**Kick-off: tower air cooler for SP5 processors in 4U servers**

Our server customers are moving to 360 W SP5 processors. Their 4U cases have the height for a tower cooler with its own fans, and they want one that their own technicians can service in the rack room. We plan 20,000 a year at a factory cost of no more than €45.

**Fits**
- Processor lid: 72 mm across the air stream, 75 mm along it. Our contact face must be flat within 0.1 mm.
- Socket frame: six M3 studs, 3 mm tall. Four stand at the corners, 50 mm across by 104 mm along the air, with seats 4 mm below the lid. Two stand 84 mm apart on the cross centre line, with seats 5 mm below it. Confirm these against the socket drawing before tooling.
- Clamping force on the lid: 450 to 600 N. Technicians' T20 drivers are set to 1.5 N m.
- Up to two 4-pin, 12 V PWM fan headers, 1 A each.

**Room**
- 160 mm above the lid, 140 mm across, 165 mm along the air. Another 40 mm at each end is free for service.
- Memory stands on both sides. Up to 32 mm above the lid we have only 110 mm across, fan leads apart.
- Mass: 1.7 kg at most, since it hangs on the socket.

**Duty**
- 360 W day and night for five years, with air entering at 0 to 40 °C. The lid stays below 85 °C.
- A stopped fan must not shut the server down; reduced processor speed is acceptable until it is changed.

**Service**
- A fan changes by hand, without tools, with no more than 80 N.
- The cooler comes off with the T20 driver alone and drops nothing on the board.
- Plastics to UL 94 V-0.

**Means**
We have moulding, press work, CNC machining, sawing, laser cutting, brazing and soldering ovens, and an assembly hall with balancing. Regular suppliers cover die casting, extrusions, turned parts, springs, plating, heat treatment, motors, cable sets and thermal parts.

## Design

## What the heat and the socket ask

x runs across the air, y along it, and heights count from the lid.

Three cases size the cooler:
- **Heat:** 360 W with 40 °C air leaves 45 K between inlet and lid.
- **Clamping:** 450 to 600 N, whatever the technician does. An M3 thread at 1.5 N m pulls about 1.5 / (0.2 × 0.003) = 2,500 N, so screw torque cannot set this force.
- **Service:** fans come off by hand, and the cooler comes off without loose parts.

## Getting 360 W up into the air stream

| Choice | Option | Verdict |
|---|---|---|
| Heat path | Fins standing on a solid base, 145 mm tall | At 30 W/m²K, 0.4 mm aluminium works at about 27 %. 1 mm sheet reaches about 40 % at 2.5 times the fin mass. Loses |
| | Heat pipes through level fins | No point of a fin is more than 35 mm from a pipe. Chosen |
| Fans | One 120 mm fan | Nothing blows if it stops. Loses |
| | Two 140 mm fans | Fill the 140 mm width and leave no tolerance. Loses |
| | Two 120 mm fans, one at each end | 147 mm long in all. Chosen |
| Fins on pipes | Soldered | 1,240 joints to paste and a second oven pass. Loses on cost |
| | Collars pressed on | No solder or heat. Chosen |
| Fan fixing | Wire clips | Loose parts over the board. Loses |
| | Hooks moulded in the frame | Chosen |

Ten 6 mm pipes carry 36 W each. They lie in two groups of five at 6.2 mm pitch, flattened and flush with the base's underside, so that they touch the lid through paste alone. Each bends up at both ends into a leg. Within a group, neighbouring legs stand 6 to 8 mm out of line, so that one does not shade the next.

There are 62 fins at 1.8 mm pitch, with about 1.2 m² of surface. The upper 56 are 120 mm wide. The lowest six are 96 mm wide, because the stack runs down to 27 mm above the lid, beside the memory. Folded side edges close the stack but for small notches and bays, so nearly all of its air runs from fan to fan.

I estimate 23 l/s through the stack. The air then warms by 360 / (1.13 × 1,005 × 0.023) = 14 K.

## A clamping force that ignores the driver

Each of six screws presses through its own spring. After 2.5 mm of travel the screw's tip seats on the socket frame and takes the torque. The spring's length then sets the force:
- corner: 14.9 N/mm × 3.9 mm = 58 N
- middle: 45 N/mm × 3.4 mm = 153 N
- total: 4 × 58 + 2 × 153 = 538 N, about 520 N once the steelwork has flexed

A clip in a groove of each screw keeps it captive. A shoulder stops the screw at 3 mm of travel, before its spring goes solid.

The corner screws sit in a bracket with four sloping arms. At an arm's root, 58 N × 24 mm on a 19.5 × 1.5 mm section gives 190 MPa, which suits S355.

The middle screws need a separate bar, since the innermost pipes leave only about 11.3 mm between them. A flat 1.5 mm strip would see over 900 MPa there. An inverted channel 4.8 mm high sees about 250 MPa at the base's edge. Soft DC01 yields at 140 to 280 MPa, so the bar relies on case hardening, which the model's material doesn't name yet. The middle screws have long stems that bring their heads up through the fins to the top.

## Fans that come off by hand

Each frame slips 10.5 mm over the stack. Four hooks on 1.1 mm thick tabs drop into notches in the fins' sides. The entry ramps are at 22° and the catches at 45°, so a straight pull releases them. I estimate 32 N to fit and 55 N to remove.

The fans cover the corner screws, so they must come off before the cooler does. Tool-free hooks make that acceptable.

The motor hangs on four struts 5 mm deep. I estimate the first vibration mode at 108 Hz cold and over 80 Hz warm, against 55 Hz at 3,300 rpm. The impeller runs 1.5 mm clear of the struts and 1.2 to 1.9 mm clear of the bore.

## Materials and processes at 20,000 a year

| Piece | Material | Process | What it asks of the shape |
|---|---|---|---|
| Base | 6063-T6, nickel plated | Extruded, sawn, drilled, tapped, skimmed | One section along the pipes |
| Fins | 1050-H14, 0.4 mm | Blanked, folded, collared | Collars 1.4 mm above the sheet set the pitch |
| Bracket | S355, 1.5 mm, nickel plated | Progressive die | One thickness, 2.25 mm bend radius |
| Cross bar | DC01, 1.5 mm, nickel plated | Pressed, case hardened | Tight bends, to leave a flat for the springs |
| Frames | PBT-GF30 V-0 | Injection moulded | Draft, and windows that form the hooks without slides |
| Impellers | PBT-GF30 V-0 | Injection moulded, balanced | Blades that do not overlap along the axis |
| Springs | Spring steel | Coiled, ground, preset | Clear of solid at full travel |

Copper fins are out on mass. The aluminium ones weigh about 0.7 kg, and copper would add 1.6 kg. A copper base would be wasted, as the pipes touch the lid themselves.

Bought parts are the heat pipes, shoulder screws, M3 screws, E-clips, fan plugs and motors. The motors are 12 V, 3.5 W units with two ball bearings, chosen for the five years of running.

## Order of assembly

1. Hold the pipe legs in a jig on the fins' hole pattern. Press the runs into the base, solder them, and skim base and pipes together.
2. Fit springs, screws and clips to bracket and bar, then screw both to the base before fins cover them.
3. Press the fins down the legs, the first to a gauge and each next one home on the collars below.
4. Press and bond each impeller to its motor, balance it, and glue the motor into its frame.
5. Clip on both fans, blowing the same way.

## Check against the brief

- **Height, width, length:** met, 145, 124 and 147 mm of 160, 140 and 165 mm.
- **Beside the memory:** met. The cooler is 96 mm wide there, of 110 mm, and nothing wider hangs below 36 mm, against 32 mm.
- **Mass:** met, 1.51 kg of 1.7 kg.
- **Clamping force:** about 520 N as drawn, for 450 to 600 N. Springs 10 % off, or seats 0.4 mm off in height, still keep it in range, but both at once give about 410 to 640 N. So it stays open: the springs need a closer load tolerance, set once the socket drawing gives that of the seats.
- **Socket fit:** the screws match the stud positions and seat heights given; to be confirmed on the socket drawing.
- **Flatness, 0.1 mm:** to be tested after skimming.
- **Lid below 85 °C:** to be tested. I estimate 75 °C with 40 °C air.
- **One fan stopped:** to be tested. About 15 l/s should remain, a 21 K air rise.
- **Five years' running:** to be tested on the motors.
- **Headers:** met, 3.5 W / 12 V = 0.29 A each, of 1 A.
- **Fan change by hand, 80 N:** no tools needed, and the 10.5 mm that a fan slides off fits the service room; the forces are to be tested.
- **Removal with T20 alone:** once the fans are pulled off, it takes a driver blade at least 130 mm long, since the corner screws lie at the foot of the stack. The buyer must confirm that the technicians have one. All six screws are captive.
- **UL 94 V-0:** the frames' and impellers' grade is V-0, but its listing must cover the thinnest walls, about 0.6 mm beside the hooks' windows; bought plugs and leads to be confirmed.
- **Cost, €45:** not costed. Pressed fins, the extruded base and moulded hooks serve it.

Weak spots, and what they still need:
- The pipes must start bending 16 to 20 mm from the middle, so the base is 35.5 mm long on a 72 mm lid. The lid's ends pass their heat sideways; how much arises there must be worked out from the processor's heat map.
- The short base also tips easily. With the mass centre about 70 mm up, 520 N × 18 mm / (1.51 kg × 70 mm) = 89 m/s², so a sideways knock of 9 g starts to lift one edge. The screw shoulders limit the movement, but the cooler needs support in transport. That isn't in the model yet, and the buyer must say what shocks the server meets.
- The corner springs work at 8 × 58 × 7 / (π × 1³) = 1,030 MPa before curvature is counted. They hold their load only if preset.
- A seated screw pulls its stud with about 2,500 N. Stud strength, height and seats need the socket drawing.

design.py (build123d, millimetres) builds the pieces and their assembly, and ends with product, the parts list, where each made piece names the folder of its shop programs. Its other words: bodies: what moves as one, the first standing still; joins: how the copies of a body hold; joints: a tree, each at 0 in the pose drawn; stops: copies that meet at the end of a range; springs: their two ends; cables: drawn only; order: each copy with the way it comes from, and how far; show: about six seconds of the product at work; prop: only held or worked on; part_of: the larger machine; yearly: how many are made in a year; spec: the ratings, loads, sizes and flows of such a product; tools: tool points with their payload.

FILE: design.py
"""4U tower cooler for socket SP5: ten heat pipes, 62 fins, two 120 mm fans in push-pull."""
from math import cos, radians, sin, tan

from build123d import *


# Processor: SP5 package. All heights below count from its lid.
CHIP_X, CHIP_Y, CHIP_T = 72, 75, 5.5

# Heat pipes
PIPE_D, PIPE_TOP = 6, 145  # drawn without wick and bore
PIPE_Z, FLAT_R = 1.9, 0.7  # in its groove the run is pressed to a D with the tube's girth: its axis and corners
PIPE_SKIM, FLAT_RUN_OUT = 0.1, 16  # skimmed off the flat; degrees into the bend, where the pipe is round again
PIPE_FIRST, PIPE_PITCH = 6.6, 6.2
PIPE_BEND = 18
PIPES = {  # from the middle outward: leg x, bend radius, tilt of the bends, side of the necked end
    "A": (36, 18, 9.5, 1),
    "B": (42, 22, 8, -1), "C": (34, 18, 7, 1), "D": (42, 22, 4.8, -1), "E": (34, 18, 8.6, 1)}
NECK_D, NECK_H = 3.6, 4.4

# Base
BASE_Y, BASE_H = 71, 13
BASE_X = 35.5
BASE_END_H, BASE_TOP_Y = 5.5, 58
GROOVE_D, GROOVE_RIB_Z = PIPE_D + 0.06, 3.6  # a film of solder round each pipe
BRACKET_SCREWS = [(x, y) for x in (-9, 9) for y in (-16, 16)]  # between two grooves
BAR_SCREWS = [(-9, 0), (9, 0)]
M3, M3_CLEAR, M3_CORE = 3, 3.4, 2.5
BASE_THREADS = [(BRACKET_SCREWS, 6.3, 7.2), (BAR_SCREWS, 7.8, 9)]  # places, depth of tap and drill

# Fins
FIN_T, FIN_PITCH, FIN_Y, FIN_TOP = 0.4, 1.8, 91.4, 138.4
UPPER_X, UPPER_COUNT = 120, 56
LOWER_X, LOWER_COUNT = 96, 6
FIN_ZS = [FIN_TOP - FIN_T - i * FIN_PITCH for i in reversed(range(LOWER_COUNT + UPPER_COUNT))]  # undersides, from the lowest
FOLD_R, FOLD_H = 0.4, FIN_PITCH  # the folded edge ends just over the next fin's bend
COLLAR_BORE = PIPE_D - 0.1  # pressed on the pipes
COLLAR_H = FIN_PITCH - FIN_T  # each fin is pressed home on the collars of the one below
COLLAR_WALL = FIN_T / 2
TOOTH_PITCH, TOOTH_DEPTH, UPPER_TEETH, LOWER_TEETH = 3.2, 1.6, 32, 18
NOTCH_FROM, NOTCH_TO, NOTCH_DEPTH = 33.8, 38, 2.5  # for the frames' hooks
STEM_HOLE = 7.6
BAY_W, BAY_DEPTH, BAY_CORNER = 12, 12, 4  # round the middle springs

# Bracket and cross bar: u runs along an arm, v across it, both from the middle of the plate
SHEET = 1.5
BEND_R = 1.5 * SHEET
PLATE_TOP, FOOT_TOP = BASE_H + SHEET, 3.5
ARM_ANGLE, ARM_SLOPE = 37, 35
ARM_ROOT_U, ARM_TIP_U = 35.5, 62
ARM_FOOT_U = ARM_ROOT_U + (PLATE_TOP - FOOT_TOP) / tan(radians(ARM_SLOPE))
ARM_INNER_V, ARM_ROOT_V, ARM_FOOT_V = -17.5, 2, -4.5
FOOT_R = 2.5
BAR_X, BAR_Y, BAR_H, BAR_R = 96, 10.6, 4.8, 0.5 * SHEET
CLIP_SEAT_D = 7.4  # coined flat under the web
BAR_TOP = PLATE_TOP + BAR_H

CORNER_X, CORNER_Y, MIDDLE_X = 25, 52, 42
CORNERS = [(x, y) for x in (-CORNER_X, CORNER_X) for y in (-CORNER_Y, CORNER_Y)]
MIDDLES = [(-MIDDLE_X, 0), (MIDDLE_X, 0)]
SHANK_D, SHANK_HOLE, CORNER_TIP, MIDDLE_TIP = 5, 5.3, -1.5, -2.5
HEAD_D, HEAD_H = 7.2, 2.9
STEM_D, STEM_HEAD_D, STEM_TOP, FLANGE_D, FLANGE_T = 4, 6.4, 142.2, 9.6, 0.8  # middle screws
STUD_H = 3  # of the socket's M3 studs
TIP_LEAD_D, TIP_LEAD = 3.2, 0.5  # a plain mouth slips over the stud, so that the base lies on the lid before a thread bites
TIP_THREAD, TIP_CORE = STUD_H + 0.5, STUD_H + 2  # depth of the full thread and of its core hole
SEATED = STUD_H - TIP_LEAD  # five turns down, the tips seat on the socket frame and take the driver's torque
CORNER_SHOULDER, MIDDLE_SHOULDER, TRAVEL = 5.8, 6.6, 3  # they guide the springs and keep them from going solid
# Both springs are of wire EN 10270-1 DH and are preset; their free length is the one after presetting
CORNER_SPRING = {"outer": 8, "wire": 1, "fitted": 7.4, "free": 8.8, "coils": 2}  # 58 N seated
MIDDLE_SPRING = {"outer": 10, "wire": 1.6, "fitted": 11.3, "free": 12.2, "coils": 2.5}  # 153 N seated
CORNER_CLIP, MIDDLE_CLIP = (4, 9, 0.7), (3.2, 7, 0.6)  # DIN 6799, under the foot and under the bar's web: groove, outside, thickness

# Fan frames: z runs outward from the fins' face, y is up
FAN_Z = 79
DRAFT, WALL = 0.6, 1.8
FRAME_HALF, FRAME_FOOT, FRAME_DEPTH = 62, 41, 27.8
SKIRT, SKIRT_IN, DECK = 10.5, 60.25, 2.5
SKIRT_GUIDE = 23  # so far from the middle its sides lie close to the fins
RING_R, BORE_R, MOUTH_R, MOUTH_H = 60.8, 58.2, 59.6, 4
EDGE_R = 0.7
RING_MID = (RING_R + BORE_R) / 2
BLOCK_H, BLOCK_SLOPE, BLOCK_SIDE, BLOCK_TOP = 13.1, 8, 23, 61  # height; slope of the face; angles of the flanks
RIB_T, RIB_PITCH, RIB_H, RIB_SLOPE, RIB_PROUD = 1.7, 6, 12.7, 33, 0.3
SLOT_W, SLOT_L, SLOT_YS = 1.8, 8.4, (35.9, 26.2, -30.7)
HOOK_W, HOOK_LAND, HOOK_FINS = 5.2, 0.2, (9, 46)  # behind the tabs, each across the folds of this fin and its two neighbours
HOOK_YS = [FIN_ZS[i] + FIN_T - FOLD_H / 2 - FAN_Z for i in HOOK_FINS]
HOOK_GRIP, HOOK_PRELOAD = 0.55, 0.2  # a tab's lift as it passes the fins, and once it is home
HOOK_RAMP, HOOK_CATCH = 22, 45  # degrees to the push: the sloping catch draws the frame on and lets go when it is pulled
HOOK_Z = NOTCH_TO - FIN_Y / 2 - (HOOK_GRIP - HOOK_PRELOAD) / tan(radians(HOOK_CATCH))  # where the catch begins
WINDOW_W, WINDOW_L, WINDOW_YS = 1.5, 8.4, (31.1, -35.4)
TAB_WALL, RELIEF_L = 1.1, 4  # the blocks' sides are as thin as the tabs and flex with them
TAB_IN = FRAME_HALF - TAB_WALL
PIPE_RELIEF_R = 4.6
PAD_X, PAD_W, PAD_T, PAD_RAMP = 59.4, 3.4, 1.2, 4  # pads that ride up on the top fin's folds and carry the fan
LEDGE_X, LEDGE_W, LEDGE_T, LEDGE_L = 53.5, 8, 1.8, 3  # ledges under the lowest wide fin, against a knock
LEDGE_PLAY, LEDGE_LEAD_IN = 1.2, 1  # room for the stack's tolerance
TIE_Y, TIE_W, TIE_H = -44, 2.2, 3.4
GUIDE_ANGLE, GUIDE_W, GUIDE_L = -127, 10, 10

# Motor carrier: z runs from its outer face against the air
DISH_D, DISH_T, BOSS_D, BOSS_H = 42, 2, 13, 14
STRUT_CENTRE, STRUT_R, STRUT_W = (-28, -8), 45, 4.5
STRUT_H, STRUTS = 5, 4  # rim and ribs of the dish are as high
STRUT_ARC, LEAD_ARC = (-95, 0), (-95, 8)  # about that centre
WIRE_D, LEAD_GROOVE_W, LEAD_GROOVE_H = 1, 1.8, 3  # a groove in one strut grips the wires in pairs, 1 below its face
LEAD_NOTCH_X, LEAD_NOTCH_Y, LEAD_NOTCH_W = 15, -2.5, 4  # open to the dish's rim, so that the lead goes in with its plug on
EXHAUST_TURN = 66  # the exhaust fan's carrier lies outside, turned to bring its lead to the guide

# Impeller and motor
IMPELLER_Z, IMPELLER_H, IMPELLER_DRAFT = STRUT_H + 1.5, 18, 1
HUB_R, HUB_WALL, LABEL_R, LABEL_GROOVE = 21, 1.8, 18.2, 0.8
TIP_R, TIP_WALL = 55.2, 1.3
BLADES, BLADE_T, BLADE_EDGE, BLADE_CAMBER = 5, 2.2, 1.2, 0.8
BLADE_SECTIONS = [  # leading and trailing edge, as radius and angle
    ((19, 27), (19, -29)), ((23, 37), (26, -12.5)), ((28, 49), (33.5, 5)), ((34, 61.5), (42, 23)),
    ((42, 77), (51, 43.5)), ((50, 93.5), (59.5, 63.5)), ((60, 116), (69, 87))]
BLADE_NOSE_Z, BLADE_TAIL_Z = IMPELLER_H - 0.9, 1
TUBE_D, SHAFT_D, ROTOR_D, ROTOR_H, STATOR_D = 9, 3, 38, 14, 31
BOARD_D, BOARD_T, BOARD_Z = 36, 1.2, 6
GLUE_PLAY = 0.04  # off the bearing tube
HUB_PRESS, HUB_SEAT = 0.1, 6  # a seat without draft is pressed on the rotor's shell and centres the impeller
ROTOR_TOP = IMPELLER_Z + IMPELLER_H - HUB_WALL
PLUG_X, PLUG_Y, PLUG_H, PLUG_PITCH = 12.8, 10.6, 4.8, 2.54  # 4-pin PWM fan header
PLUGS = [(-49, 14), (-49, 30)]


def polar(r, angle):
    return r * cos(radians(angle)), r * sin(radians(angle))


def run_y(name):
    """Distance of a pipe's groove from the middle of the base."""
    return PIPE_FIRST + list(PIPES).index(name) * PIPE_PITCH


def leg_y(name):
    _, bend, tilt, _ = PIPES[name]
    return run_y(name) + bend * sin(radians(tilt)) + PIPE_BEND * (1 - cos(radians(tilt)))


LEGS = [(i * PIPES[name][0], j * leg_y(name)) for name in PIPES for i in (-1, 1) for j in (-1, 1)]


def make_heat_pipe(name):
    """A sealed U, pressed flat underneath, one end domed and one necked."""
    x, bend, tilt, neck = PIPES[name]
    y, leg = -run_y(name), -leg_y(name)
    up = Vector(0, -sin(radians(tilt)), cos(radians(tilt)))
    start = Vector(x - bend, y, PIPE_Z)
    knee = Vector(x, y, PIPE_Z) + up * bend
    upright = Vector(x, leg, knee.Z + PIPE_BEND * sin(radians(tilt)))
    arc = Edge.make_tangent_arc(start, (1, 0, 0), knee)
    round_from = Plane(arc @ (FLAT_RUN_OUT / 90), x_dir=(0, 1, 0), z_dir=arc % (FLAT_RUN_OUT / 90))
    with BuildPart() as pipe:
        with BuildSketch(Plane(start, x_dir=(0, 1, 0), z_dir=(1, 0, 0))) as pressed:
            Circle(PIPE_D / 2)
            split(bisect_by=Plane.XZ, keep=Keep.BOTTOM)
            Rectangle(PIPE_D, PIPE_Z + PIPE_SKIM, align=(Align.CENTER, Align.MAX))
            fillet(pressed.vertices().group_by(Axis.Y)[0], FLAT_R)
        with BuildSketch(round_from):
            Circle(PIPE_D / 2)
        loft()
        extrude(pressed.sketch, amount=bend - x)
        with BuildLine():
            add(arc.trim(FLAT_RUN_OUT / 90, 1))
            TangentArc(knee, upright, tangent=up)
            Line(upright, (x, leg, PIPE_TOP))
        with BuildSketch(round_from):
            Circle(PIPE_D / 2)
        sweep()
        mirror(about=Plane.YZ)
        split(bisect_by=Plane.XY)  # the skimmed contact face
        end = pipe.faces().group_by(Axis.Z)[-1].sort_by(lambda f: neck * f.center().X)[-1]
        chamfer(end.edges(), (PIPE_D - NECK_D) / 2, NECK_H, reference=end)
        fillet(pipe.edges().group_by(Axis.Z)[-1], 1)
    return pipe.part


def base_section():
    with BuildSketch() as section:
        Polygon((0, 0), (BASE_Y / 2, 0), (BASE_Y / 2, BASE_END_H), (BASE_TOP_Y / 2, BASE_H), (0, BASE_H), align=None)
        fillet(section.vertices().filter_by(lambda v: v.X > 0 and v.Y > 0), 2)
        with Locations([(run_y(name), PIPE_Z) for name in PIPES]):
            Circle(GROOVE_D / 2, mode=Mode.SUBTRACT)
        with Locations((run_y("C"), 0)):
            Rectangle(4 * PIPE_PITCH, 2 * GROOVE_RIB_Z, mode=Mode.SUBTRACT)
            Rectangle(4 * PIPE_PITCH + GROOVE_D, 2 * PIPE_Z, mode=Mode.SUBTRACT)
        mirror(about=Plane.YZ)
    return section.sketch


def make_base():
    with BuildPart() as base:
        with BuildSketch(Plane.YZ):
            add(base_section())
        extrude(amount=BASE_X / 2, both=True)
        for places, tap, drill in BASE_THREADS:
            with Locations([(x, y, BASE_H) for x, y in places]):
                Hole(M3 / 2, tap)
                Hole(M3_CORE / 2, drill)
    return base.part


def from_quarter(points):
    """A whole outline from its +x, +y quarter, which runs from the x axis to the y axis."""
    half = points + [(-x, y) for x, y in reversed(points)]
    return list(dict.fromkeys(half + [(-x, -y) for x, y in half]))


def channel(width, height, thickness, radius):
    """Section of a sheet with both edges bent down, standing on them."""
    with BuildSketch() as section:
        Rectangle(width, height, align=(Align.CENTER, Align.MIN))
        fillet(section.vertices().group_by(Axis.Y)[-1], radius + thickness)
        RectangleRounded(width - 2 * thickness, 2 * (height - thickness), radius, mode=Mode.SUBTRACT)
    return section.sketch


def toothed_edge(x, teeth):
    """Half of the edge that faces a fan, from its corner to the middle."""
    return [(x, FIN_Y / 2)] + [(i * TOOTH_PITCH / 2, FIN_Y / 2 - i % 2 * TOOTH_DEPTH) for i in range(teeth, -1, -1)]


def upper_outline(x):
    """Notched for the hooks; x reaches to the folded edges."""
    floor = UPPER_X / 2 - NOTCH_DEPTH
    return from_quarter([(x, NOTCH_FROM), (floor, NOTCH_FROM), (floor, NOTCH_TO), (x, NOTCH_TO)] + toothed_edge(x, UPPER_TEETH))


def lower_outline(x):
    """With a bay round each middle spring."""
    floor, side = LOWER_X / 2 - BAY_DEPTH, BAY_W / 2
    return from_quarter([(floor, side - BAY_CORNER), (floor + BAY_CORNER, side), (x, side)] + toothed_edge(x, LOWER_TEETH))


def fin(outline, width):
    """Its edges, folded down, shut the stack's sides; a flanged collar grips each leg."""
    with BuildPart() as plate:
        with BuildSketch(Plane.XZ):
            add(channel(width, FOLD_H, FIN_T, FOLD_R).moved(Pos(0, FIN_T - FOLD_H)))
        extrude(amount=FIN_Y / 2, both=True)
        with BuildSketch():
            Polygon(*outline(width / 2 + 1), align=None)
        extrude(amount=FOLD_H, both=True, mode=Mode.INTERSECT)
        with Locations(LEGS):
            Cylinder(COLLAR_BORE / 2 + COLLAR_WALL, FIN_T + COLLAR_H, align=(Align.CENTER, Align.CENTER, Align.MIN))
            Hole(COLLAR_BORE / 2)
    return plate.part


def make_upper_fin():
    with BuildPart() as plate:
        add(fin(upper_outline, UPPER_X))
        with Locations(MIDDLES):
            Hole(STEM_HOLE / 2)
    return plate.part


def make_lower_fin():
    return fin(lower_outline, LOWER_X)


ARM = Plane((0, 0, 0), x_dir=(*polar(1, ARM_ANGLE - 90), 0))  # the front right arm: x is u, y is v
ARM_KNEE = (BEND_R + SHEET) * tan(radians(ARM_SLOPE / 2))  # from a bend's corner to where it begins


def arm_outline(root, foot, tip):
    """An arm in u and v, from the start of its upper bend."""
    return [(root, ARM_INNER_V), (tip, ARM_INNER_V), (tip, ARM_FOOT_V), (foot, ARM_FOOT_V), (root, ARM_ROOT_V)]


def plate_outline():
    inner, outer = (ARM.from_local_coords((ARM_ROOT_U - ARM_KNEE, v)) for v in (ARM_INNER_V, ARM_ROOT_V))
    return from_quarter([(outer.X, -outer.Y), (inner.X, -inner.Y)])


def make_bracket():
    root = ARM_ROOT_U - ARM_KNEE
    offset_u = SHEET / 2 * tan(radians(ARM_SLOPE / 2))
    with BuildPart() as bracket:
        with BuildSketch(Plane(ARM.origin, x_dir=ARM.x_dir, z_dir=-ARM.y_dir)):
            with BuildLine():
                FilletPolyline((root - 1, PLATE_TOP - SHEET / 2), (ARM_ROOT_U - offset_u, PLATE_TOP - SHEET / 2),
                               (ARM_FOOT_U - offset_u, FOOT_TOP - SHEET / 2), (ARM_TIP_U + 1, FOOT_TOP - SHEET / 2),
                               radius=BEND_R + SHEET / 2)
                offset(amount=SHEET / 2)
            make_face()
        extrude(amount=ARM_TIP_U, both=True)
        with BuildSketch(ARM) as arm:
            Polygon(*arm_outline(root, ARM_FOOT_U, ARM_TIP_U), align=None)
            fillet(arm.vertices().group_by(Axis.X)[-1], FOOT_R)
        extrude(amount=PLATE_TOP + 1, mode=Mode.INTERSECT)
        mirror(about=Plane.YZ)
        mirror(about=Plane.XZ)
        with BuildSketch(Plane.XY.offset(BASE_H)):
            Polygon(*plate_outline(), align=None)
        extrude(amount=SHEET)
        with Locations(BRACKET_SCREWS + BAR_SCREWS):
            Hole(M3_CLEAR / 2)
        with Locations(CORNERS):
            Hole(SHANK_HOLE / 2)
    return bracket.part


def make_cross_bar():
    with BuildPart() as bar:
        with BuildSketch(Plane.YZ):
            add(channel(BAR_Y, BAR_H, SHEET, BAR_R))
        extrude(amount=BAR_X / 2, both=True)
        with Locations(BAR_SCREWS):
            Hole(M3_CLEAR / 2)
        with Locations(MIDDLES):
            Hole(SHANK_HOLE / 2)
            Hole(CLIP_SEAT_D / 2, BAR_H - SHEET)
    return bar.part


def sprung_screw(steps, clip, clip_z):
    """steps: diameter, from, to. The clip's groove ends at clip_z; the tip is tapped M3."""
    groove, _, clip_t = clip
    with BuildPart() as screw:
        for d, low, high in steps:
            with Locations((0, 0, (low + high) / 2)):
                Cylinder(d / 2, high - low)
        ends = screw.faces().sort_by(Axis.Z)
        chamfer(ends[0].edges() + ends[-1].edges(), 0.15)
        with BuildSketch(Plane.XY.offset(clip_z)):
            Circle(steps[0][0])
            Circle(groove / 2, mode=Mode.SUBTRACT)
        extrude(amount=-clip_t - 0.05, mode=Mode.SUBTRACT)
        with BuildSketch(Plane.XY.offset(steps[-1][2])):  # six-lobe socket T20
            Circle(1.95)
            with PolarLocations(2.1, 6):
                Circle(0.7, mode=Mode.SUBTRACT)
        extrude(amount=-2, mode=Mode.SUBTRACT)
        with Locations((0, 0, steps[0][1])):
            Hole(TIP_LEAD_D / 2, TIP_LEAD)
            Hole(M3 / 2, TIP_THREAD)
            Hole(M3_CORE / 2, TIP_CORE)
    return screw.part


CORNER_SEAT, MIDDLE_SEAT = FOOT_TOP + CORNER_SPRING["fitted"], BAR_TOP + MIDDLE_SPRING["fitted"]


def make_corner_screw():
    steps = [(SHANK_D, CORNER_TIP, CORNER_SEAT), (CORNER_SHOULDER, FOOT_TOP + TRAVEL, CORNER_SEAT), (HEAD_D, CORNER_SEAT, CORNER_SEAT + HEAD_H)]
    return sprung_screw(steps, CORNER_CLIP, FOOT_TOP - SHEET)


def make_middle_screw():
    steps = [(SHANK_D, MIDDLE_TIP, MIDDLE_SEAT), (MIDDLE_SHOULDER, BAR_TOP + TRAVEL, MIDDLE_SEAT),
             (FLANGE_D, MIDDLE_SEAT, MIDDLE_SEAT + FLANGE_T), (STEM_D, MIDDLE_SEAT, STEM_TOP), (STEM_HEAD_D, FIN_TOP - 2, STEM_TOP)]
    return sprung_screw(steps, MIDDLE_CLIP, BAR_TOP - SHEET)


def make_spring(sizes):
    with BuildPart() as spring:
        with BuildSketch():
            Circle(sizes["outer"] / 2)
            Circle(sizes["outer"] / 2 - sizes["wire"], mode=Mode.SUBTRACT)
        extrude(amount=sizes["fitted"])
    return spring.part


def make_clip(groove, outside, thickness):
    with BuildPart() as clip:
        with BuildSketch():
            Circle(outside / 2)
            Circle(groove / 2, mode=Mode.SUBTRACT)
            Rectangle(outside, 0.8 * groove, align=(Align.MIN, Align.CENTER), mode=Mode.SUBTRACT)
        extrude(amount=thickness)
    return clip.part


def make_pan_screw(length):
    """ISO 7045, M3."""
    with BuildPart() as screw:
        Cylinder(2.8, 2.4, align=(Align.CENTER, Align.CENTER, Align.MIN))
        fillet(screw.edges().sort_by(Axis.Z)[-1], 1.3)
        Cylinder(M3 / 2, length, align=(Align.CENTER, Align.CENTER, Align.MAX))
        with BuildSketch(Plane.XY.offset(2.4)):
            Rectangle(2.8, 0.7)
            Rectangle(0.7, 2.8)
        extrude(amount=-1.4, mode=Mode.SUBTRACT)
    return screw.part


def lean(height, draft=DRAFT):
    """What the draft takes off a face of this height."""
    return height * tan(radians(draft))


def block_outlines():
    """The two corner blocks of the +x side."""
    side, top = FRAME_HALF * tan(radians(BLOCK_SIDE)), FRAME_HALF / tan(radians(BLOCK_TOP))
    inner = BORE_R - 10
    with BuildSketch() as blocks:
        Polygon(polar(inner, BLOCK_SIDE), (FRAME_HALF, side), (FRAME_HALF, FRAME_HALF), (top, FRAME_HALF),
                polar(inner, BLOCK_TOP), align=None)
        Polygon((top, -FRAME_FOOT), (FRAME_HALF, -FRAME_FOOT), (FRAME_HALF, -side), polar(inner, -BLOCK_SIDE), align=None)
    return blocks.sketch


def under_roof(sketch, start, height, rounded=0):
    """Drafted prisms on the +x side under the blocks' sloping face, and their mirror images."""
    roof = Plane((FRAME_HALF, 0, height), z_dir=(sin(radians(BLOCK_SLOPE)), 0, cos(radians(BLOCK_SLOPE))))
    with BuildPart() as prisms:
        with BuildSketch(Plane.XY.offset(start)):
            add(sketch)
        extrude(amount=FRAME_DEPTH - start, taper=DRAFT)
        split(bisect_by=roof, keep=Keep.BOTTOM)
        if rounded:
            fillet(prisms.edges().filter_by(lambda e: e.center().Z > start + 1), rounded)
        mirror(about=Plane.YZ)
    return prisms.part


def rib_outlines(angles):
    with BuildSketch() as ribs:
        for angle in angles:
            with Locations(polar(FRAME_HALF + 2, angle)):
                Rectangle(20, RIB_T + 2 * lean(SKIRT + DECK), rotation=angle)
        Rectangle(2 * FRAME_HALF, 2 * FRAME_HALF, mode=Mode.INTERSECT)
    return ribs.sketch

def short_ribs():
    """Seven radial ribs with sloping ends, on the top and on both sides."""
    slope = Plane((FRAME_HALF, 0, RIB_H), z_dir=(sin(radians(RIB_SLOPE)), 0, cos(radians(RIB_SLOPE))))
    with BuildPart() as ribs:
        with BuildSketch(Plane.XY.offset(-SKIRT)):
            add(rib_outlines([i * RIB_PITCH for i in range(-3, 4)]))
        extrude(amount=SKIRT + FRAME_DEPTH, taper=DRAFT)
        split(bisect_by=slope, keep=Keep.BOTTOM)
        with PolarLocations(0, 2, start_angle=90, angular_range=180):
            add(ribs.part)
    return ribs.part


def frame_hollows():
    """What the fins' side of the mould forms: room for the fins, cored blocks, slots and reliefs."""
    with BuildSketch() as pockets:
        add(block_outlines())
        offset(amount=-TAB_WALL - lean(SKIRT), kind=Kind.INTERSECTION)
        Rectangle(3 * FRAME_HALF, 2 * (SKIRT_IN - lean(SKIRT)), mode=Mode.INTERSECT)
        Circle(RING_R, mode=Mode.SUBTRACT)
        fillet(pockets.vertices(), 0.8)
    with BuildPart() as hollows:
        with BuildSketch(Plane.XY.offset(-SKIRT)):
            with Locations((0, SKIRT_IN)):
                Rectangle(2 * TAB_IN, 2 * FRAME_HALF, align=(Align.CENTER, Align.MAX))
            with GridLocations(2 * SKIRT_IN + WALL, 0, 2, 1):  # between the blocks the skirt guides the frame
                Rectangle(WALL, 2 * SKIRT_GUIDE, mode=Mode.SUBTRACT)
        extrude(amount=SKIRT, taper=DRAFT)
        add(under_roof(pockets.sketch, 0, BLOCK_H - WALL))
        with BuildSketch(Plane.YZ) as slots:
            with Locations([(y, -SKIRT) for y in SLOT_YS]):
                Trapezoid(SLOT_W + 0.1, SLOT_L, 90 - DRAFT, align=(Align.CENTER, Align.MIN))
            fillet(slots.vertices().group_by(Axis.Y)[-1], 0.8)
        extrude(amount=FRAME_HALF + 1, both=True)
        with BuildSketch(Plane.XZ.offset(FRAME_FOOT + 1)) as reliefs:  # they free the lower tabs from the blocks' floors
            with Locations([(side * (TAB_IN - lean(SKIRT) - SLOT_W / 2 - 0.1), 0) for side in (-1, 1)]):
                Trapezoid(SLOT_W + 0.1, RELIEF_L, 90 - DRAFT, align=(Align.CENTER, Align.MIN))
            fillet(reliefs.vertices().group_by(Axis.Y)[-1], 0.8)
        extrude(amount=-2 * WALL)
        with BuildSketch(Plane.XZ.offset(-FRAME_HALF - 1)):
            with Locations([(side * PIPES["E"][0], leg_y("E") - FIN_Y / 2) for side in (-1, 1)]):
                Circle(PIPE_RELIEF_R)
        extrude(amount=4)
    return hollows.part


def hook_outline(root):
    """A hook in x and z: ramp, land and catch, from its tab's inside to x = root."""
    tip, height = UPPER_X / 2 - HOOK_GRIP, TAB_IN - UPPER_X / 2 + HOOK_GRIP
    return [(root, -SKIRT), (root, HOOK_Z + height / tan(radians(HOOK_CATCH))), (TAB_IN, HOOK_Z + height / tan(radians(HOOK_CATCH))), (tip, HOOK_Z),
            (tip, HOOK_Z - HOOK_LAND), (tip + (HOOK_Z - HOOK_LAND + SKIRT) * tan(radians(HOOK_RAMP)), -SKIRT)]


def hook_windows():
    """The pins that reach through the blocks' faces and form the tabs' insides and the hooks' catches."""
    with BuildPart() as pins:
        with BuildSketch(Plane.XY.offset(HOOK_Z)):
            with Locations([(side * (TAB_IN - WINDOW_W / 2), y) for side in (-1, 1) for y in WINDOW_YS]):
                Rectangle(WINDOW_W, WINDOW_L)
        extrude(amount=FRAME_DEPTH, taper=-DRAFT)
    return pins.part


def pads():
    """Ribs under the top wall, ramped out to the skirt's edge."""
    y = FIN_TOP - FAN_Z + lean(SKIRT)
    with BuildPart() as ribs:
        with BuildSketch(Plane.XY.offset(-SKIRT)):
            with Locations([(side * PAD_X, y) for side in (-1, 1)]):
                Rectangle(PAD_W, PAD_T, align=(Align.CENTER, Align.MIN))
        extrude(amount=SKIRT + BLOCK_H - WALL / 2, taper=-DRAFT)
        ramp = Plane((0, SKIRT_IN, -SKIRT), z_dir=(0, PAD_RAMP, SKIRT_IN - y))
        split(bisect_by=ramp)
    return ribs.part


def frame_shell(bore):
    """Ring, corner blocks, ribs, skirt, pads, hooks and ledges; bore is the ring's inside from z = 0 outward."""
    ledge = FIN_ZS[LOWER_COUNT] - FAN_Z - LEDGE_PLAY
    with BuildPart() as shell:
        add(under_roof(block_outlines(), -SKIRT, BLOCK_H, rounded=EDGE_R))
        add(under_roof(rib_outlines([90 - 4 * RIB_PITCH]), -SKIRT, BLOCK_H))
        add(short_ribs())
        with BuildSketch(Plane.XY.offset(-SKIRT)):
            Rectangle(2 * (FRAME_HALF - RIB_PROUD), 2 * (FRAME_HALF - RIB_PROUD))
            with Locations((0, 5 - FRAME_FOOT)):
                Rectangle(3 * FRAME_HALF, FRAME_HALF, align=(Align.CENTER, Align.MAX), mode=Mode.SUBTRACT)
            with GridLocations(2 * FRAME_HALF, 2 * FRAME_HALF, 2, 2):
                Rectangle(10, 10, rotation=45, mode=Mode.SUBTRACT)  # its corners stay inside the blocks
        extrude(amount=SKIRT + DECK, taper=DRAFT)
        with Locations((0, 0, FRAME_DEPTH / 2)):
            Cone(RING_R, RING_R - lean(FRAME_DEPTH), FRAME_DEPTH)
        add(frame_hollows(), mode=Mode.SUBTRACT)
        with BuildSketch(Plane.XZ):
            Polygon((0, 0), *bore, (0, FRAME_DEPTH), align=None)
        revolve(axis=Axis.Z, mode=Mode.SUBTRACT)
        add(hook_windows(), mode=Mode.SUBTRACT)
        add(pads())
        for side in (-1, 1):
            for y in HOOK_YS:
                with BuildSketch(Plane((0, y, 0), x_dir=(side, 0, 0), z_dir=(0, -side, 0))):
                    Polygon(*hook_outline(TAB_IN + TAB_WALL / 2), align=None)
                extrude(amount=HOOK_W / 2, both=True)
            with BuildSketch(Plane.YZ.offset(side * LEDGE_X)):
                Polygon((ledge - LEDGE_T, -LEDGE_L), (ledge - LEDGE_LEAD_IN, -LEDGE_L), (ledge, -1), (ledge, 0),
                        (TAB_WALL / 2 - FRAME_FOOT, 0), (TAB_WALL / 2 - FRAME_FOOT, LEDGE_L), (ledge - LEDGE_T, LEDGE_L), align=None)
            extrude(amount=LEDGE_W / 2, both=True)
    return shell.part


def lead_groove():
    with BuildPart() as groove:
        with BuildSketch():
            SlotArc(Edge.make_circle(STRUT_R, Plane((*STRUT_CENTRE, 0)), *LEAD_ARC), LEAD_GROOVE_W)
        extrude(amount=LEAD_GROOVE_H)
    return groove.part


def motor_carrier():
    """Ribbed dish and boss for the motor, on four curved struts."""
    root = Vector(STRUT_CENTRE) + Vector(STRUT_R, 0)
    with BuildPart() as carrier:
        with BuildSketch():
            with PolarLocations(0, STRUTS):
                SlotArc(Edge.make_circle(STRUT_R, Plane((*STRUT_CENTRE, 0)), *STRUT_ARC), STRUT_W)
                SlotArc(Edge.make_line(root * (BOSS_D / 2 / root.length), root), WALL)
            Circle(RING_MID, mode=Mode.INTERSECT)
        extrude(amount=STRUT_H, taper=DRAFT)
        with BuildSketch(Plane.XZ):
            rim = DISH_D / 2 - lean(STRUT_H)
            Polygon((0, 0), (DISH_D / 2, 0), (rim, STRUT_H), (rim - WALL, STRUT_H), (rim - WALL - lean(STRUT_H), DISH_T), (BOSS_D / 2, DISH_T),
                    (BOSS_D / 2 - 2 * lean(BOSS_H), BOSS_H), (TUBE_D / 2 + lean(BOSS_H), BOSS_H), (TUBE_D / 2, DISH_T),
                    (0, DISH_T), align=None)
        revolve(axis=Axis.Z)
        with BuildSketch():
            with Locations((LEAD_NOTCH_X, LEAD_NOTCH_Y)):
                Rectangle(DISH_D / 4, LEAD_NOTCH_W, align=(Align.MIN, Align.CENTER))
        extrude(amount=STRUT_H, taper=-DRAFT, mode=Mode.SUBTRACT)
    return carrier.part


def make_intake_frame():
    throat = FRAME_DEPTH - MOUTH_H
    with BuildPart() as frame:
        add(frame_shell([(BORE_R - lean(throat), 0), (BORE_R, throat), (MOUTH_R, FRAME_DEPTH)]))
        add(motor_carrier())
        with BuildSketch():  # tie across the ring, below the fins' air way
            with Locations((0, TIE_Y)):
                Rectangle(2 * RING_R, TIE_W)
            Circle(RING_MID, mode=Mode.INTERSECT)
        extrude(amount=TIE_H, taper=DRAFT)
        add(lead_groove(), mode=Mode.SUBTRACT)
    return frame.part


EXHAUST_CARRIER = Pos(0, 0, FRAME_DEPTH) * Rot(0, 180, 0) * Rot(0, 0, EXHAUST_TURN)


def guide_outline():
    """The hook on the exhaust ring under which the lead is tucked."""
    inner, outer = RING_R + 2 * WIRE_D, RING_R + 2 * WIRE_D + 1.5
    with BuildSketch() as guide:
        with Locations(Rot(0, 0, GUIDE_ANGLE)):
            Polygon((RING_MID, -GUIDE_W / 2), (outer, -GUIDE_W / 2), (outer, GUIDE_W / 2), (inner, GUIDE_W / 2),
                    (inner, WALL - GUIDE_W / 2), (RING_MID, WALL - GUIDE_W / 2), align=None)
    return guide.sketch


def make_exhaust_frame():
    with BuildPart() as frame:
        add(frame_shell([(BORE_R, 0), (BORE_R - lean(FRAME_DEPTH), FRAME_DEPTH)]))
        add(EXHAUST_CARRIER * motor_carrier())
        add(EXHAUST_CARRIER * lead_groove(), mode=Mode.SUBTRACT)
        with BuildSketch(Plane.XY.offset(FRAME_DEPTH - GUIDE_L)):
            add(guide_outline())
        extrude(amount=GUIDE_L, taper=DRAFT)
    return frame.part


def blade_loft(underside=False):
    """One blade, or the room under its middle surface that the lower half of the mould fills."""
    with BuildPart() as blade:
        for leading, trailing in BLADE_SECTIONS:
            nose, tail = Vector(polar(*leading)), Vector(polar(*trailing))
            chord = (tail - nose).length
            middle = (BLADE_NOSE_Z + BLADE_TAIL_Z) / 2 + BLADE_CAMBER
            with BuildSketch(Plane(nose, x_dir=tail - nose, z_dir=(tail - nose).cross(Vector(0, 0, 1)))):
                with BuildLine():
                    if underside:
                        top = ThreePointArc((-0.3, BLADE_NOSE_Z), (chord / 2, middle), (chord + 0.3, BLADE_TAIL_Z))
                        Polyline(top @ 1, (chord + 0.5, -1), (-1, -1), top @ 0)
                    else:
                        top, low = [ThreePointArc((0, BLADE_NOSE_Z + s * BLADE_EDGE), (chord / 2, middle + s * BLADE_T),
                                                  (chord, BLADE_TAIL_Z + s * BLADE_EDGE)) for s in (0.5, -0.5)]
                        Line(top @ 0, low @ 0)
                        Line(top @ 1, low @ 1)
                make_face()
        loft()
    return blade.part


def between_hub_and_ring(solid, inner, outer, spread):
    """The part of a solid between two radii, five times round."""
    with BuildPart() as trimmed:
        with BuildSketch(Plane.XZ):
            Polygon((inner - spread, -1), (outer + spread, -1), (outer, IMPELLER_H), (inner, IMPELLER_H), align=None)
        revolve(axis=Axis.Z)
        add(solid, mode=Mode.INTERSECT)
    return [Rot(0, 0, i * 360 / BLADES) * trimmed.part for i in range(BLADES)]


def make_impeller():
    h, taper = IMPELLER_H, lean(IMPELLER_H, IMPELLER_DRAFT)
    with BuildPart() as impeller:
        with BuildSketch(Plane.XZ) as section:
            seat, floor = (ROTOR_D - HUB_PRESS) / 2, h - HUB_WALL
            Polygon((ROTOR_D / 2 + taper, 0), (HUB_R + taper, 0), (HUB_R, h), (0, h), (0, floor), (seat, floor),
                    (seat, floor - HUB_SEAT), (ROTOR_D / 2 + HUB_PRESS, floor - HUB_SEAT - 1), align=None)
            fillet(section.vertices().group_by(Axis.Y)[-1].sort_by(Axis.X)[-1], 0.6)
            Polygon((TIP_R - taper, 0), (TIP_R + TIP_WALL + taper, 0), (TIP_R + TIP_WALL, h), (TIP_R, h), align=None)
            with Locations((LABEL_R, h)):
                Rectangle(LABEL_GROOVE, LABEL_GROOVE, mode=Mode.SUBTRACT)  # edge of the label's seat
        revolve(axis=Axis.Z)
        # under the blades hub and ring are drafted the other way
        add(between_hub_and_ring(blade_loft(underside=True), HUB_R - 0.05, TIP_R + 0.05, taper), mode=Mode.SUBTRACT)
        add(between_hub_and_ring(blade_loft(), HUB_R - HUB_WALL / 2, TIP_R + TIP_WALL * 0.7, 0))
    return impeller.part


def make_fan_stator():
    """The bought motor's fixed part: driver board and wound core, round the bearing tube that is glued into the boss."""
    with BuildPart() as stator:
        with BuildSketch(Plane.XZ):
            bore, tube, recess = SHAFT_D / 2 + 0.03, (TUBE_D - GLUE_PLAY) / 2, BOSS_D / 2 + 0.2
            Polygon((bore, DISH_T + 0.5), (tube, DISH_T + 0.5), (tube, BOSS_H), (recess, BOSS_H), (recess, BOARD_Z),
                    (BOARD_D / 2, BOARD_Z), (BOARD_D / 2, BOARD_Z + BOARD_T), (STATOR_D / 2, BOARD_Z + BOARD_T),
                    (STATOR_D / 2, ROTOR_TOP - 2), (bore, ROTOR_TOP - 2), align=None)
        revolve(axis=Axis.Z)
    return stator.part


def make_fan_rotor():
    """The bought motor's turning part: steel shell with its magnet ring and shaft."""
    with BuildPart() as rotor:
        with Locations((0, 0, ROTOR_TOP - ROTOR_H / 2)):
            Cylinder(ROTOR_D / 2, ROTOR_H)
            with Locations((0, 0, -1)):
                Cylinder(STATOR_D / 2 + 0.5, ROTOR_H, mode=Mode.SUBTRACT)
        with BuildSketch(Plane.XY.offset(ROTOR_TOP)):
            Circle(SHAFT_D / 2)
        extrude(amount=DISH_T + 1 - ROTOR_TOP)
    return rotor.part


def make_fan_plug():
    with BuildPart() as plug:
        Box(PLUG_X, PLUG_Y, PLUG_H, align=(Align.MAX, Align.CENTER, Align.MIN))
        with Locations([(-PLUG_X / 2, i * PLUG_PITCH, PLUG_H) for i in (-1.9, 0.9)]):
            Box(PLUG_X, 0.8, 2)  # keying ribs
        with Locations([(-PLUG_X, (i - 1.5) * PLUG_PITCH, PLUG_H / 2) for i in range(4)]):
            Box(12, 1.2, 1.2, mode=Mode.SUBTRACT)
    return plug.part


def make_processor():
    with BuildPart() as chip:
        with BuildSketch():
            RectangleRounded(CHIP_X, CHIP_Y, 2)
        extrude(amount=CHIP_T)
    return chip.part


def at(x, y, z, turn=0):
    """A place, with its height counted from the processor's lid."""
    return Location((x, y, CHIP_T + z), (0, 0, turn))


INTAKE = at(0, -FIN_Y / 2, FAN_Z) * Rot(90, 0, 0)
EXHAUST = at(0, FIN_Y / 2, FAN_Z, 180) * Rot(90, 0, 0)
FANS = [INTAKE, EXHAUST * EXHAUST_CARRIER]

if __name__ == "__main__":
    pipes = {name: make_heat_pipe(name) for name in PIPES}
    lower_fin, upper_fin = make_lower_fin(), make_upper_fin()
    short_screw, long_screw = make_pan_screw(6), make_pan_screw(12)
    corner_screw, corner_spring, corner_clip = make_corner_screw(), make_spring(CORNER_SPRING), make_clip(*CORNER_CLIP)
    middle_screw, middle_spring, middle_clip = make_middle_screw(), make_spring(MIDDLE_SPRING), make_clip(*MIDDLE_CLIP)
    impeller, stator, rotor, plug = make_impeller(), make_fan_stator(), make_fan_rotor(), make_fan_plug()
    assembly = Compound(children=[
        at(0, 0, 0) * make_base(),  # Base-1
        *[at(0, 0, 0, turn) * pipes["A"] for turn in (0, 180)],  # Heat pipe A
        *[at(0, 0, 0, turn) * pipes["B"] for turn in (0, 180)],  # Heat pipe B
        *[at(0, 0, 0, turn) * pipes["C"] for turn in (0, 180)],  # Heat pipe C
        *[at(0, 0, 0, turn) * pipes["D"] for turn in (0, 180)],  # Heat pipe D
        *[at(0, 0, 0, turn) * pipes["E"] for turn in (0, 180)],  # Heat pipe E
        *[at(0, 0, z) * lower_fin for z in FIN_ZS[:LOWER_COUNT]],  # Lower fin
        *[at(0, 0, z) * upper_fin for z in FIN_ZS[LOWER_COUNT:]],  # Upper fin
        at(0, 0, 0) * make_bracket(),  # Bracket-1
        at(0, 0, PLATE_TOP) * make_cross_bar(),  # Cross bar-1
        *[at(x, y, PLATE_TOP) * short_screw for x, y in BRACKET_SCREWS],  # Bracket screw
        *[at(x, y, BAR_TOP) * long_screw for x, y in BAR_SCREWS],  # Bar screw
        *[at(x, y, 0) * corner_screw for x, y in CORNERS],  # Corner screw
        *[at(x, y, FOOT_TOP) * corner_spring for x, y in CORNERS],  # Corner spring
        *[at(x, y, FOOT_TOP - SHEET - CORNER_CLIP[2], 180 * (x > 0)) * corner_clip for x, y in CORNERS],  # Corner clip
        *[at(x, y, 0) * middle_screw for x, y in MIDDLES],  # Middle screw
        *[at(x, y, BAR_TOP) * middle_spring for x, y in MIDDLES],  # Middle spring
        *[at(x, y, BAR_TOP - SHEET - MIDDLE_CLIP[2], 180 * (x > 0)) * middle_clip for x, y in MIDDLES],  # Middle clip
        INTAKE * make_intake_frame(),  # Intake frame-1
        EXHAUST * make_exhaust_frame(),  # Exhaust frame-1
        *[fan * stator for fan in FANS],  # Fan stator
        *[fan * rotor for fan in FANS],  # Fan rotor
        *[fan * Pos(0, 0, IMPELLER_Z) * impeller for fan in FANS],  # Impeller
        *[Pos(x, y, 0) * plug for x, y in PLUGS],  # Fan plug
        Pos(0, 0, 0) * make_processor(),  # Processor-1
    ])


PLASTIC = {"material": "PBT-GF30 V0", "finish": "#2b2b2d plastic"}
FINS = {"material": "aluminium 1050-H14", "finish": "aluminium"}
HOSTED = {"material": "steel", "finish": "nickel", "hosted": True}
MOTOR = "fan motor 12 V 3.5 W, brushless outer rotor 38 x 20, two ball bearings, PWM, 3300 rpm, 81 CFM 43 Pa"
SCREWS = [("Corner", i + 1, xy, FOOT_TOP, CORNER_SEAT, "Bracket-1") for i, xy in enumerate(CORNERS)] + \
         [("Middle", i + 1, xy, BAR_TOP, MIDDLE_SEAT, "Cross bar-1") for i, xy in enumerate(MIDDLES)]
PIPE_COPIES = [(f"Heat pipe {name}-{n}", side) for name in PIPES for n, side in ((1, -1), (2, 1))]
FIN_COPIES = [f"Lower fin-{i + 1}" for i in range(LOWER_COUNT)] + [f"Upper fin-{i + 1}" for i in range(UPPER_COUNT)]
HOOKED = [name for i in HOOK_FINS for name in FIN_COPIES[i - 1:i + 2]]
FAN_SIDES = [(1, "Intake frame-1", -1), (2, "Exhaust frame-1", 1)]
UP, DOWN = [0, 0, 1], [0, 0, -1]


def point(place, *xyz):
    return list((place * Pos(*xyz)).position)


def lead(fan, onward, plug):
    """A motor's four wires: from its board along the groove in a strut, then on to the plug."""
    wires = []
    for pin, (across, up) in enumerate([(-1, -1), (-1, 1), (1, -1), (1, 1)]):
        a, b = across * (LEAD_GROOVE_W - WIRE_D) / 2, up * WIRE_D / 2
        groove = [Vector(STRUT_CENTRE) + Vector(polar(STRUT_R + a, angle)) for angle in (8 - up, 5 - up, 0, -12, -35, -58, -80, -90, -94)]
        way = [point(fan, p.X, p.Y, LEAD_GROOVE_H - WIRE_D + b if i else BOARD_Z) for i, p in enumerate(groove)]
        way += [[x + a, y + a, z + b] for x, y, z in onward] + [[plug[0], plug[1] + (pin - 1.5) * PLUG_PITCH, PLUG_H / 2]]
        wires.append({"d": WIRE_D, "finish": "black plastic", "through": [["cooler", p] for p in way]})
    return wires


product = {
    "name": "4U SP5 server CPU tower cooler",
    "yearly": 20000,
    "part_of": "4U server with an SP5 socket",
    "pieces": {
        "Base": {"folder": "base", "material": "aluminium 6063-T6", "finish": "nickel"},
        "Upper fin": {"folder": "upper_fin", **FINS},
        "Lower fin": {"folder": "lower_fin", **FINS},
        "Bracket": {"folder": "bracket", "material": "structural steel S355", "finish": "nickel"},
        "Cross bar": {"folder": "cross_bar", "material": "steel DC01", "finish": "nickel"},
        "Corner spring": {"folder": "corner_spring", "material": "spring steel", "finish": "steel"},
        "Middle spring": {"folder": "middle_spring", "material": "spring steel", "finish": "steel"},
        "Intake frame": {"folder": "intake_frame", **PLASTIC},
        "Exhaust frame": {"folder": "exhaust_frame", **PLASTIC},
        "Impeller": {"folder": "impeller", **PLASTIC},
        **{f"Heat pipe {name}": {"bought": f"heat pipe 6 x {round(2 * (PIPE_TOP + x) - 0.86 * bend, -1):.0f}, wall 0.4, sintered wick, bent",
                                 "material": "copper", "finish": "copper", "grams": 30} for name, (x, bend, _, _) in PIPES.items()},
        "Bracket screw": {"bought": "ISO7045 M3x6"},  # these and the bar screws have a locking patch
        "Bar screw": {"bought": "ISO7045 M3x12"},
        "Corner screw": {"bought": "heat sink shoulder screw 5 x 12.4, class 10.9, T20, M3 inside", **HOSTED},
        "Middle screw": {"bought": "heat sink shoulder screw 5 x 33 with long stem, class 10.9, T20, M3 inside", **HOSTED},
        "Corner clip": {"bought": "DIN6799 4"},
        "Middle clip": {"bought": "DIN6799 3.2"},
        "Fan stator": {"bought": MOTOR, "material": "steel and copper", "finish": "blackened steel", "grams": 32},
        "Fan rotor": {"bought": MOTOR, "material": "steel", "finish": "zinc steel", "grams": 24},
        "Fan plug": {"bought": "4-pin PWM fan plug, 2.54 pitch", "material": "PA6", "finish": "black plastic", "grams": 1},
        "Processor": {"bought": "SP5 processor 360 W", "material": "copper", "finish": "nickel", "grams": 130, "prop": True},
    },
    "bodies": {
        "cooler": ["Base-1"],
        **{f"fan {n}": [f"Fan rotor-{n}", f"Impeller-{n}"] for n in (1, 2)},
        **{f"{kind} screw {n}": [f"{kind} screw-{n}", f"{kind} clip-{n}"] for kind, n, *_ in SCREWS},
    },

    "joins": [
        *[[pipe, "Base-1", "solder"] for pipe, _ in PIPE_COPIES],
        *[[pipe, name, "press"] for pipe, _ in PIPE_COPIES for name in FIN_COPIES],
        *[[frame, name, "snap"] for _, frame, _ in FAN_SIDES for name in HOOKED],
        *[[f"Fan stator-{n}", frame, "glue"] for n, frame, _ in FAN_SIDES],
        *[[f"Impeller-{n}", f"Fan rotor-{n}", "press"] for n in (1, 2)],  # with adhesive in the gap below the seat
        ["Base-1", "Processor-1", "rests"],  # in the server the six springs press it on with 520 N, through paste
    ],
    "joints": [
        *[{"name": f"fan {n}", "type": "hinge", "on": "cooler", "moves": f"fan {n}", "at": point(fan, 0, 0, BOSS_H), "axis": [0, -1, 0]}
          for n, fan in enumerate(FANS, 1)],
        *[{"name": f"{kind} screw {n}", "type": "slide", "on": "cooler", "moves": f"{kind} screw {n}", "at": [*xy, CHIP_T + seat],
           "axis": DOWN, "range": [0, TRAVEL]} for kind, n, xy, seat, *_ in SCREWS],
    ],
    "stops": [{"joint": f"{kind} screw {n}", "at": end, "between": [f"{kind} {piece}-{n}", holder]}
              for kind, n, *_, holder in SCREWS for piece, end in (("clip", 0), ("screw", TRAVEL))],
    "springs": [{"copy": f"{kind} spring-{n}", "from": ["cooler", [*xy, CHIP_T + low]], "to": [f"{kind} screw {n}", [*xy, CHIP_T + high]]}
                for kind, n, xy, low, high, _ in SCREWS],
    "cables": [
        *lead(FANS[0], [[-44, -46, 28], [-52, -32, 20], [-53, -12, 12], [-48, 6, 9], [-42, 12, 5]], PLUGS[0]),
        *lead(FANS[1], [[37.3, 70, 35], [37.3, 62, 35], [36, 54, 31], [20, 46, 24], [-15, 44, 23], [-38, 43, 17], [-42, 33, 6]], PLUGS[1]),
    ],
    "order": [
        {"put": ["Base-1"]},
        # a jig holds the legs on the fins' pattern while the runs are pressed flat and soldered; then they are skimmed with the base
        *[{"put": [pipe], "path": [[0, 0, -5.5], [0, 50 * side, 0]]} for pipe, side in PIPE_COPIES],
        {"group": "mount", "steps": [
            {"put": ["Bracket-1"]},
            {"put": ["Cross bar-1"], "from": UP, "travel": 10},
            *[step for kind, n, (x, _), *_ in SCREWS for step in (
                {"put": [f"{kind} spring-{n}"], "from": UP, "travel": 20},
                {"put": [f"{kind} screw-{n}"], "from": UP, "travel": 40},
                {"put": [f"{kind} clip-{n}"], "from": [1 if x > 0 else -1, 0, 0], "travel": 15})]]},
        {"put": ["@mount"], "from": UP, "travel": 150},
        {"put": [f"Bracket screw-{n}" for n in (1, 2, 3, 4)] + ["Bar screw-1", "Bar screw-2"], "from": UP, "travel": 140},
        *[{"put": [name], "from": UP, "travel": PIPE_TOP + FOLD_H - z} for name, z in zip(FIN_COPIES, FIN_ZS)],
        *[step for n, frame, side in FAN_SIDES for step in (
            {"group": f"motor {n}", "steps": [  # pressed with the shaft's end backed, then balanced to G6.3 with putty inside the hub's rim
                {"put": [f"Fan stator-{n}", f"Fan rotor-{n}"]},
                {"put": [f"Impeller-{n}"], "from": [0, -1, 0], "travel": 40}]},
            {"group": f"fan {n}", "steps": [{"put": [frame]}, {"put": [f"@motor {n}"], "from": [0, -1, 0], "travel": 40}]},
            {"put": [f"@fan {n}"], "from": [0, side, 0], "travel": 30})],
        {"put": ["Fan plug-1", "Fan plug-2"], "from": UP, "travel": 10},  # they come on the motors' leads
        {"put": ["Processor-1"], "from": DOWN, "travel": 10},  # the installer lowers the cooler on it, with the fans off
    ],
    "show": [
        {"move": {f"Middle screw {n}": SEATED for n in (1, 2)}, "seconds": 0.8},
        {"move": {f"Corner screw {n}": SEATED for n in (1, 2, 3, 4)}, "seconds": 0.8},
        {"move": {"fan 1": 1800, "fan 2": 1800}, "seconds": 4.5, "steady": True},
    ],
    "spec": {
        "size": [124, 147, 145], "grams": 1512, "volts": 12, "watts": 7,
        "mates": [["Base-1", "SP5 processor lid"], ["Bracket-1", "SP5 socket frame"], ["Fan plug-1", "4-pin PWM fan header"]],
        "air": {"in": [0, -1, 0], "watts": 360, "rise": 15},
        # both fans are unplugged and pulled off first, and the whole stack is gripped by its folded sides
        "swap": {"pull": UP, "grip": FIN_COPIES[-1], "tools": True, "undo": [f"{kind} screw-{n}" for kind, n, *_ in SCREWS]},
    },
}
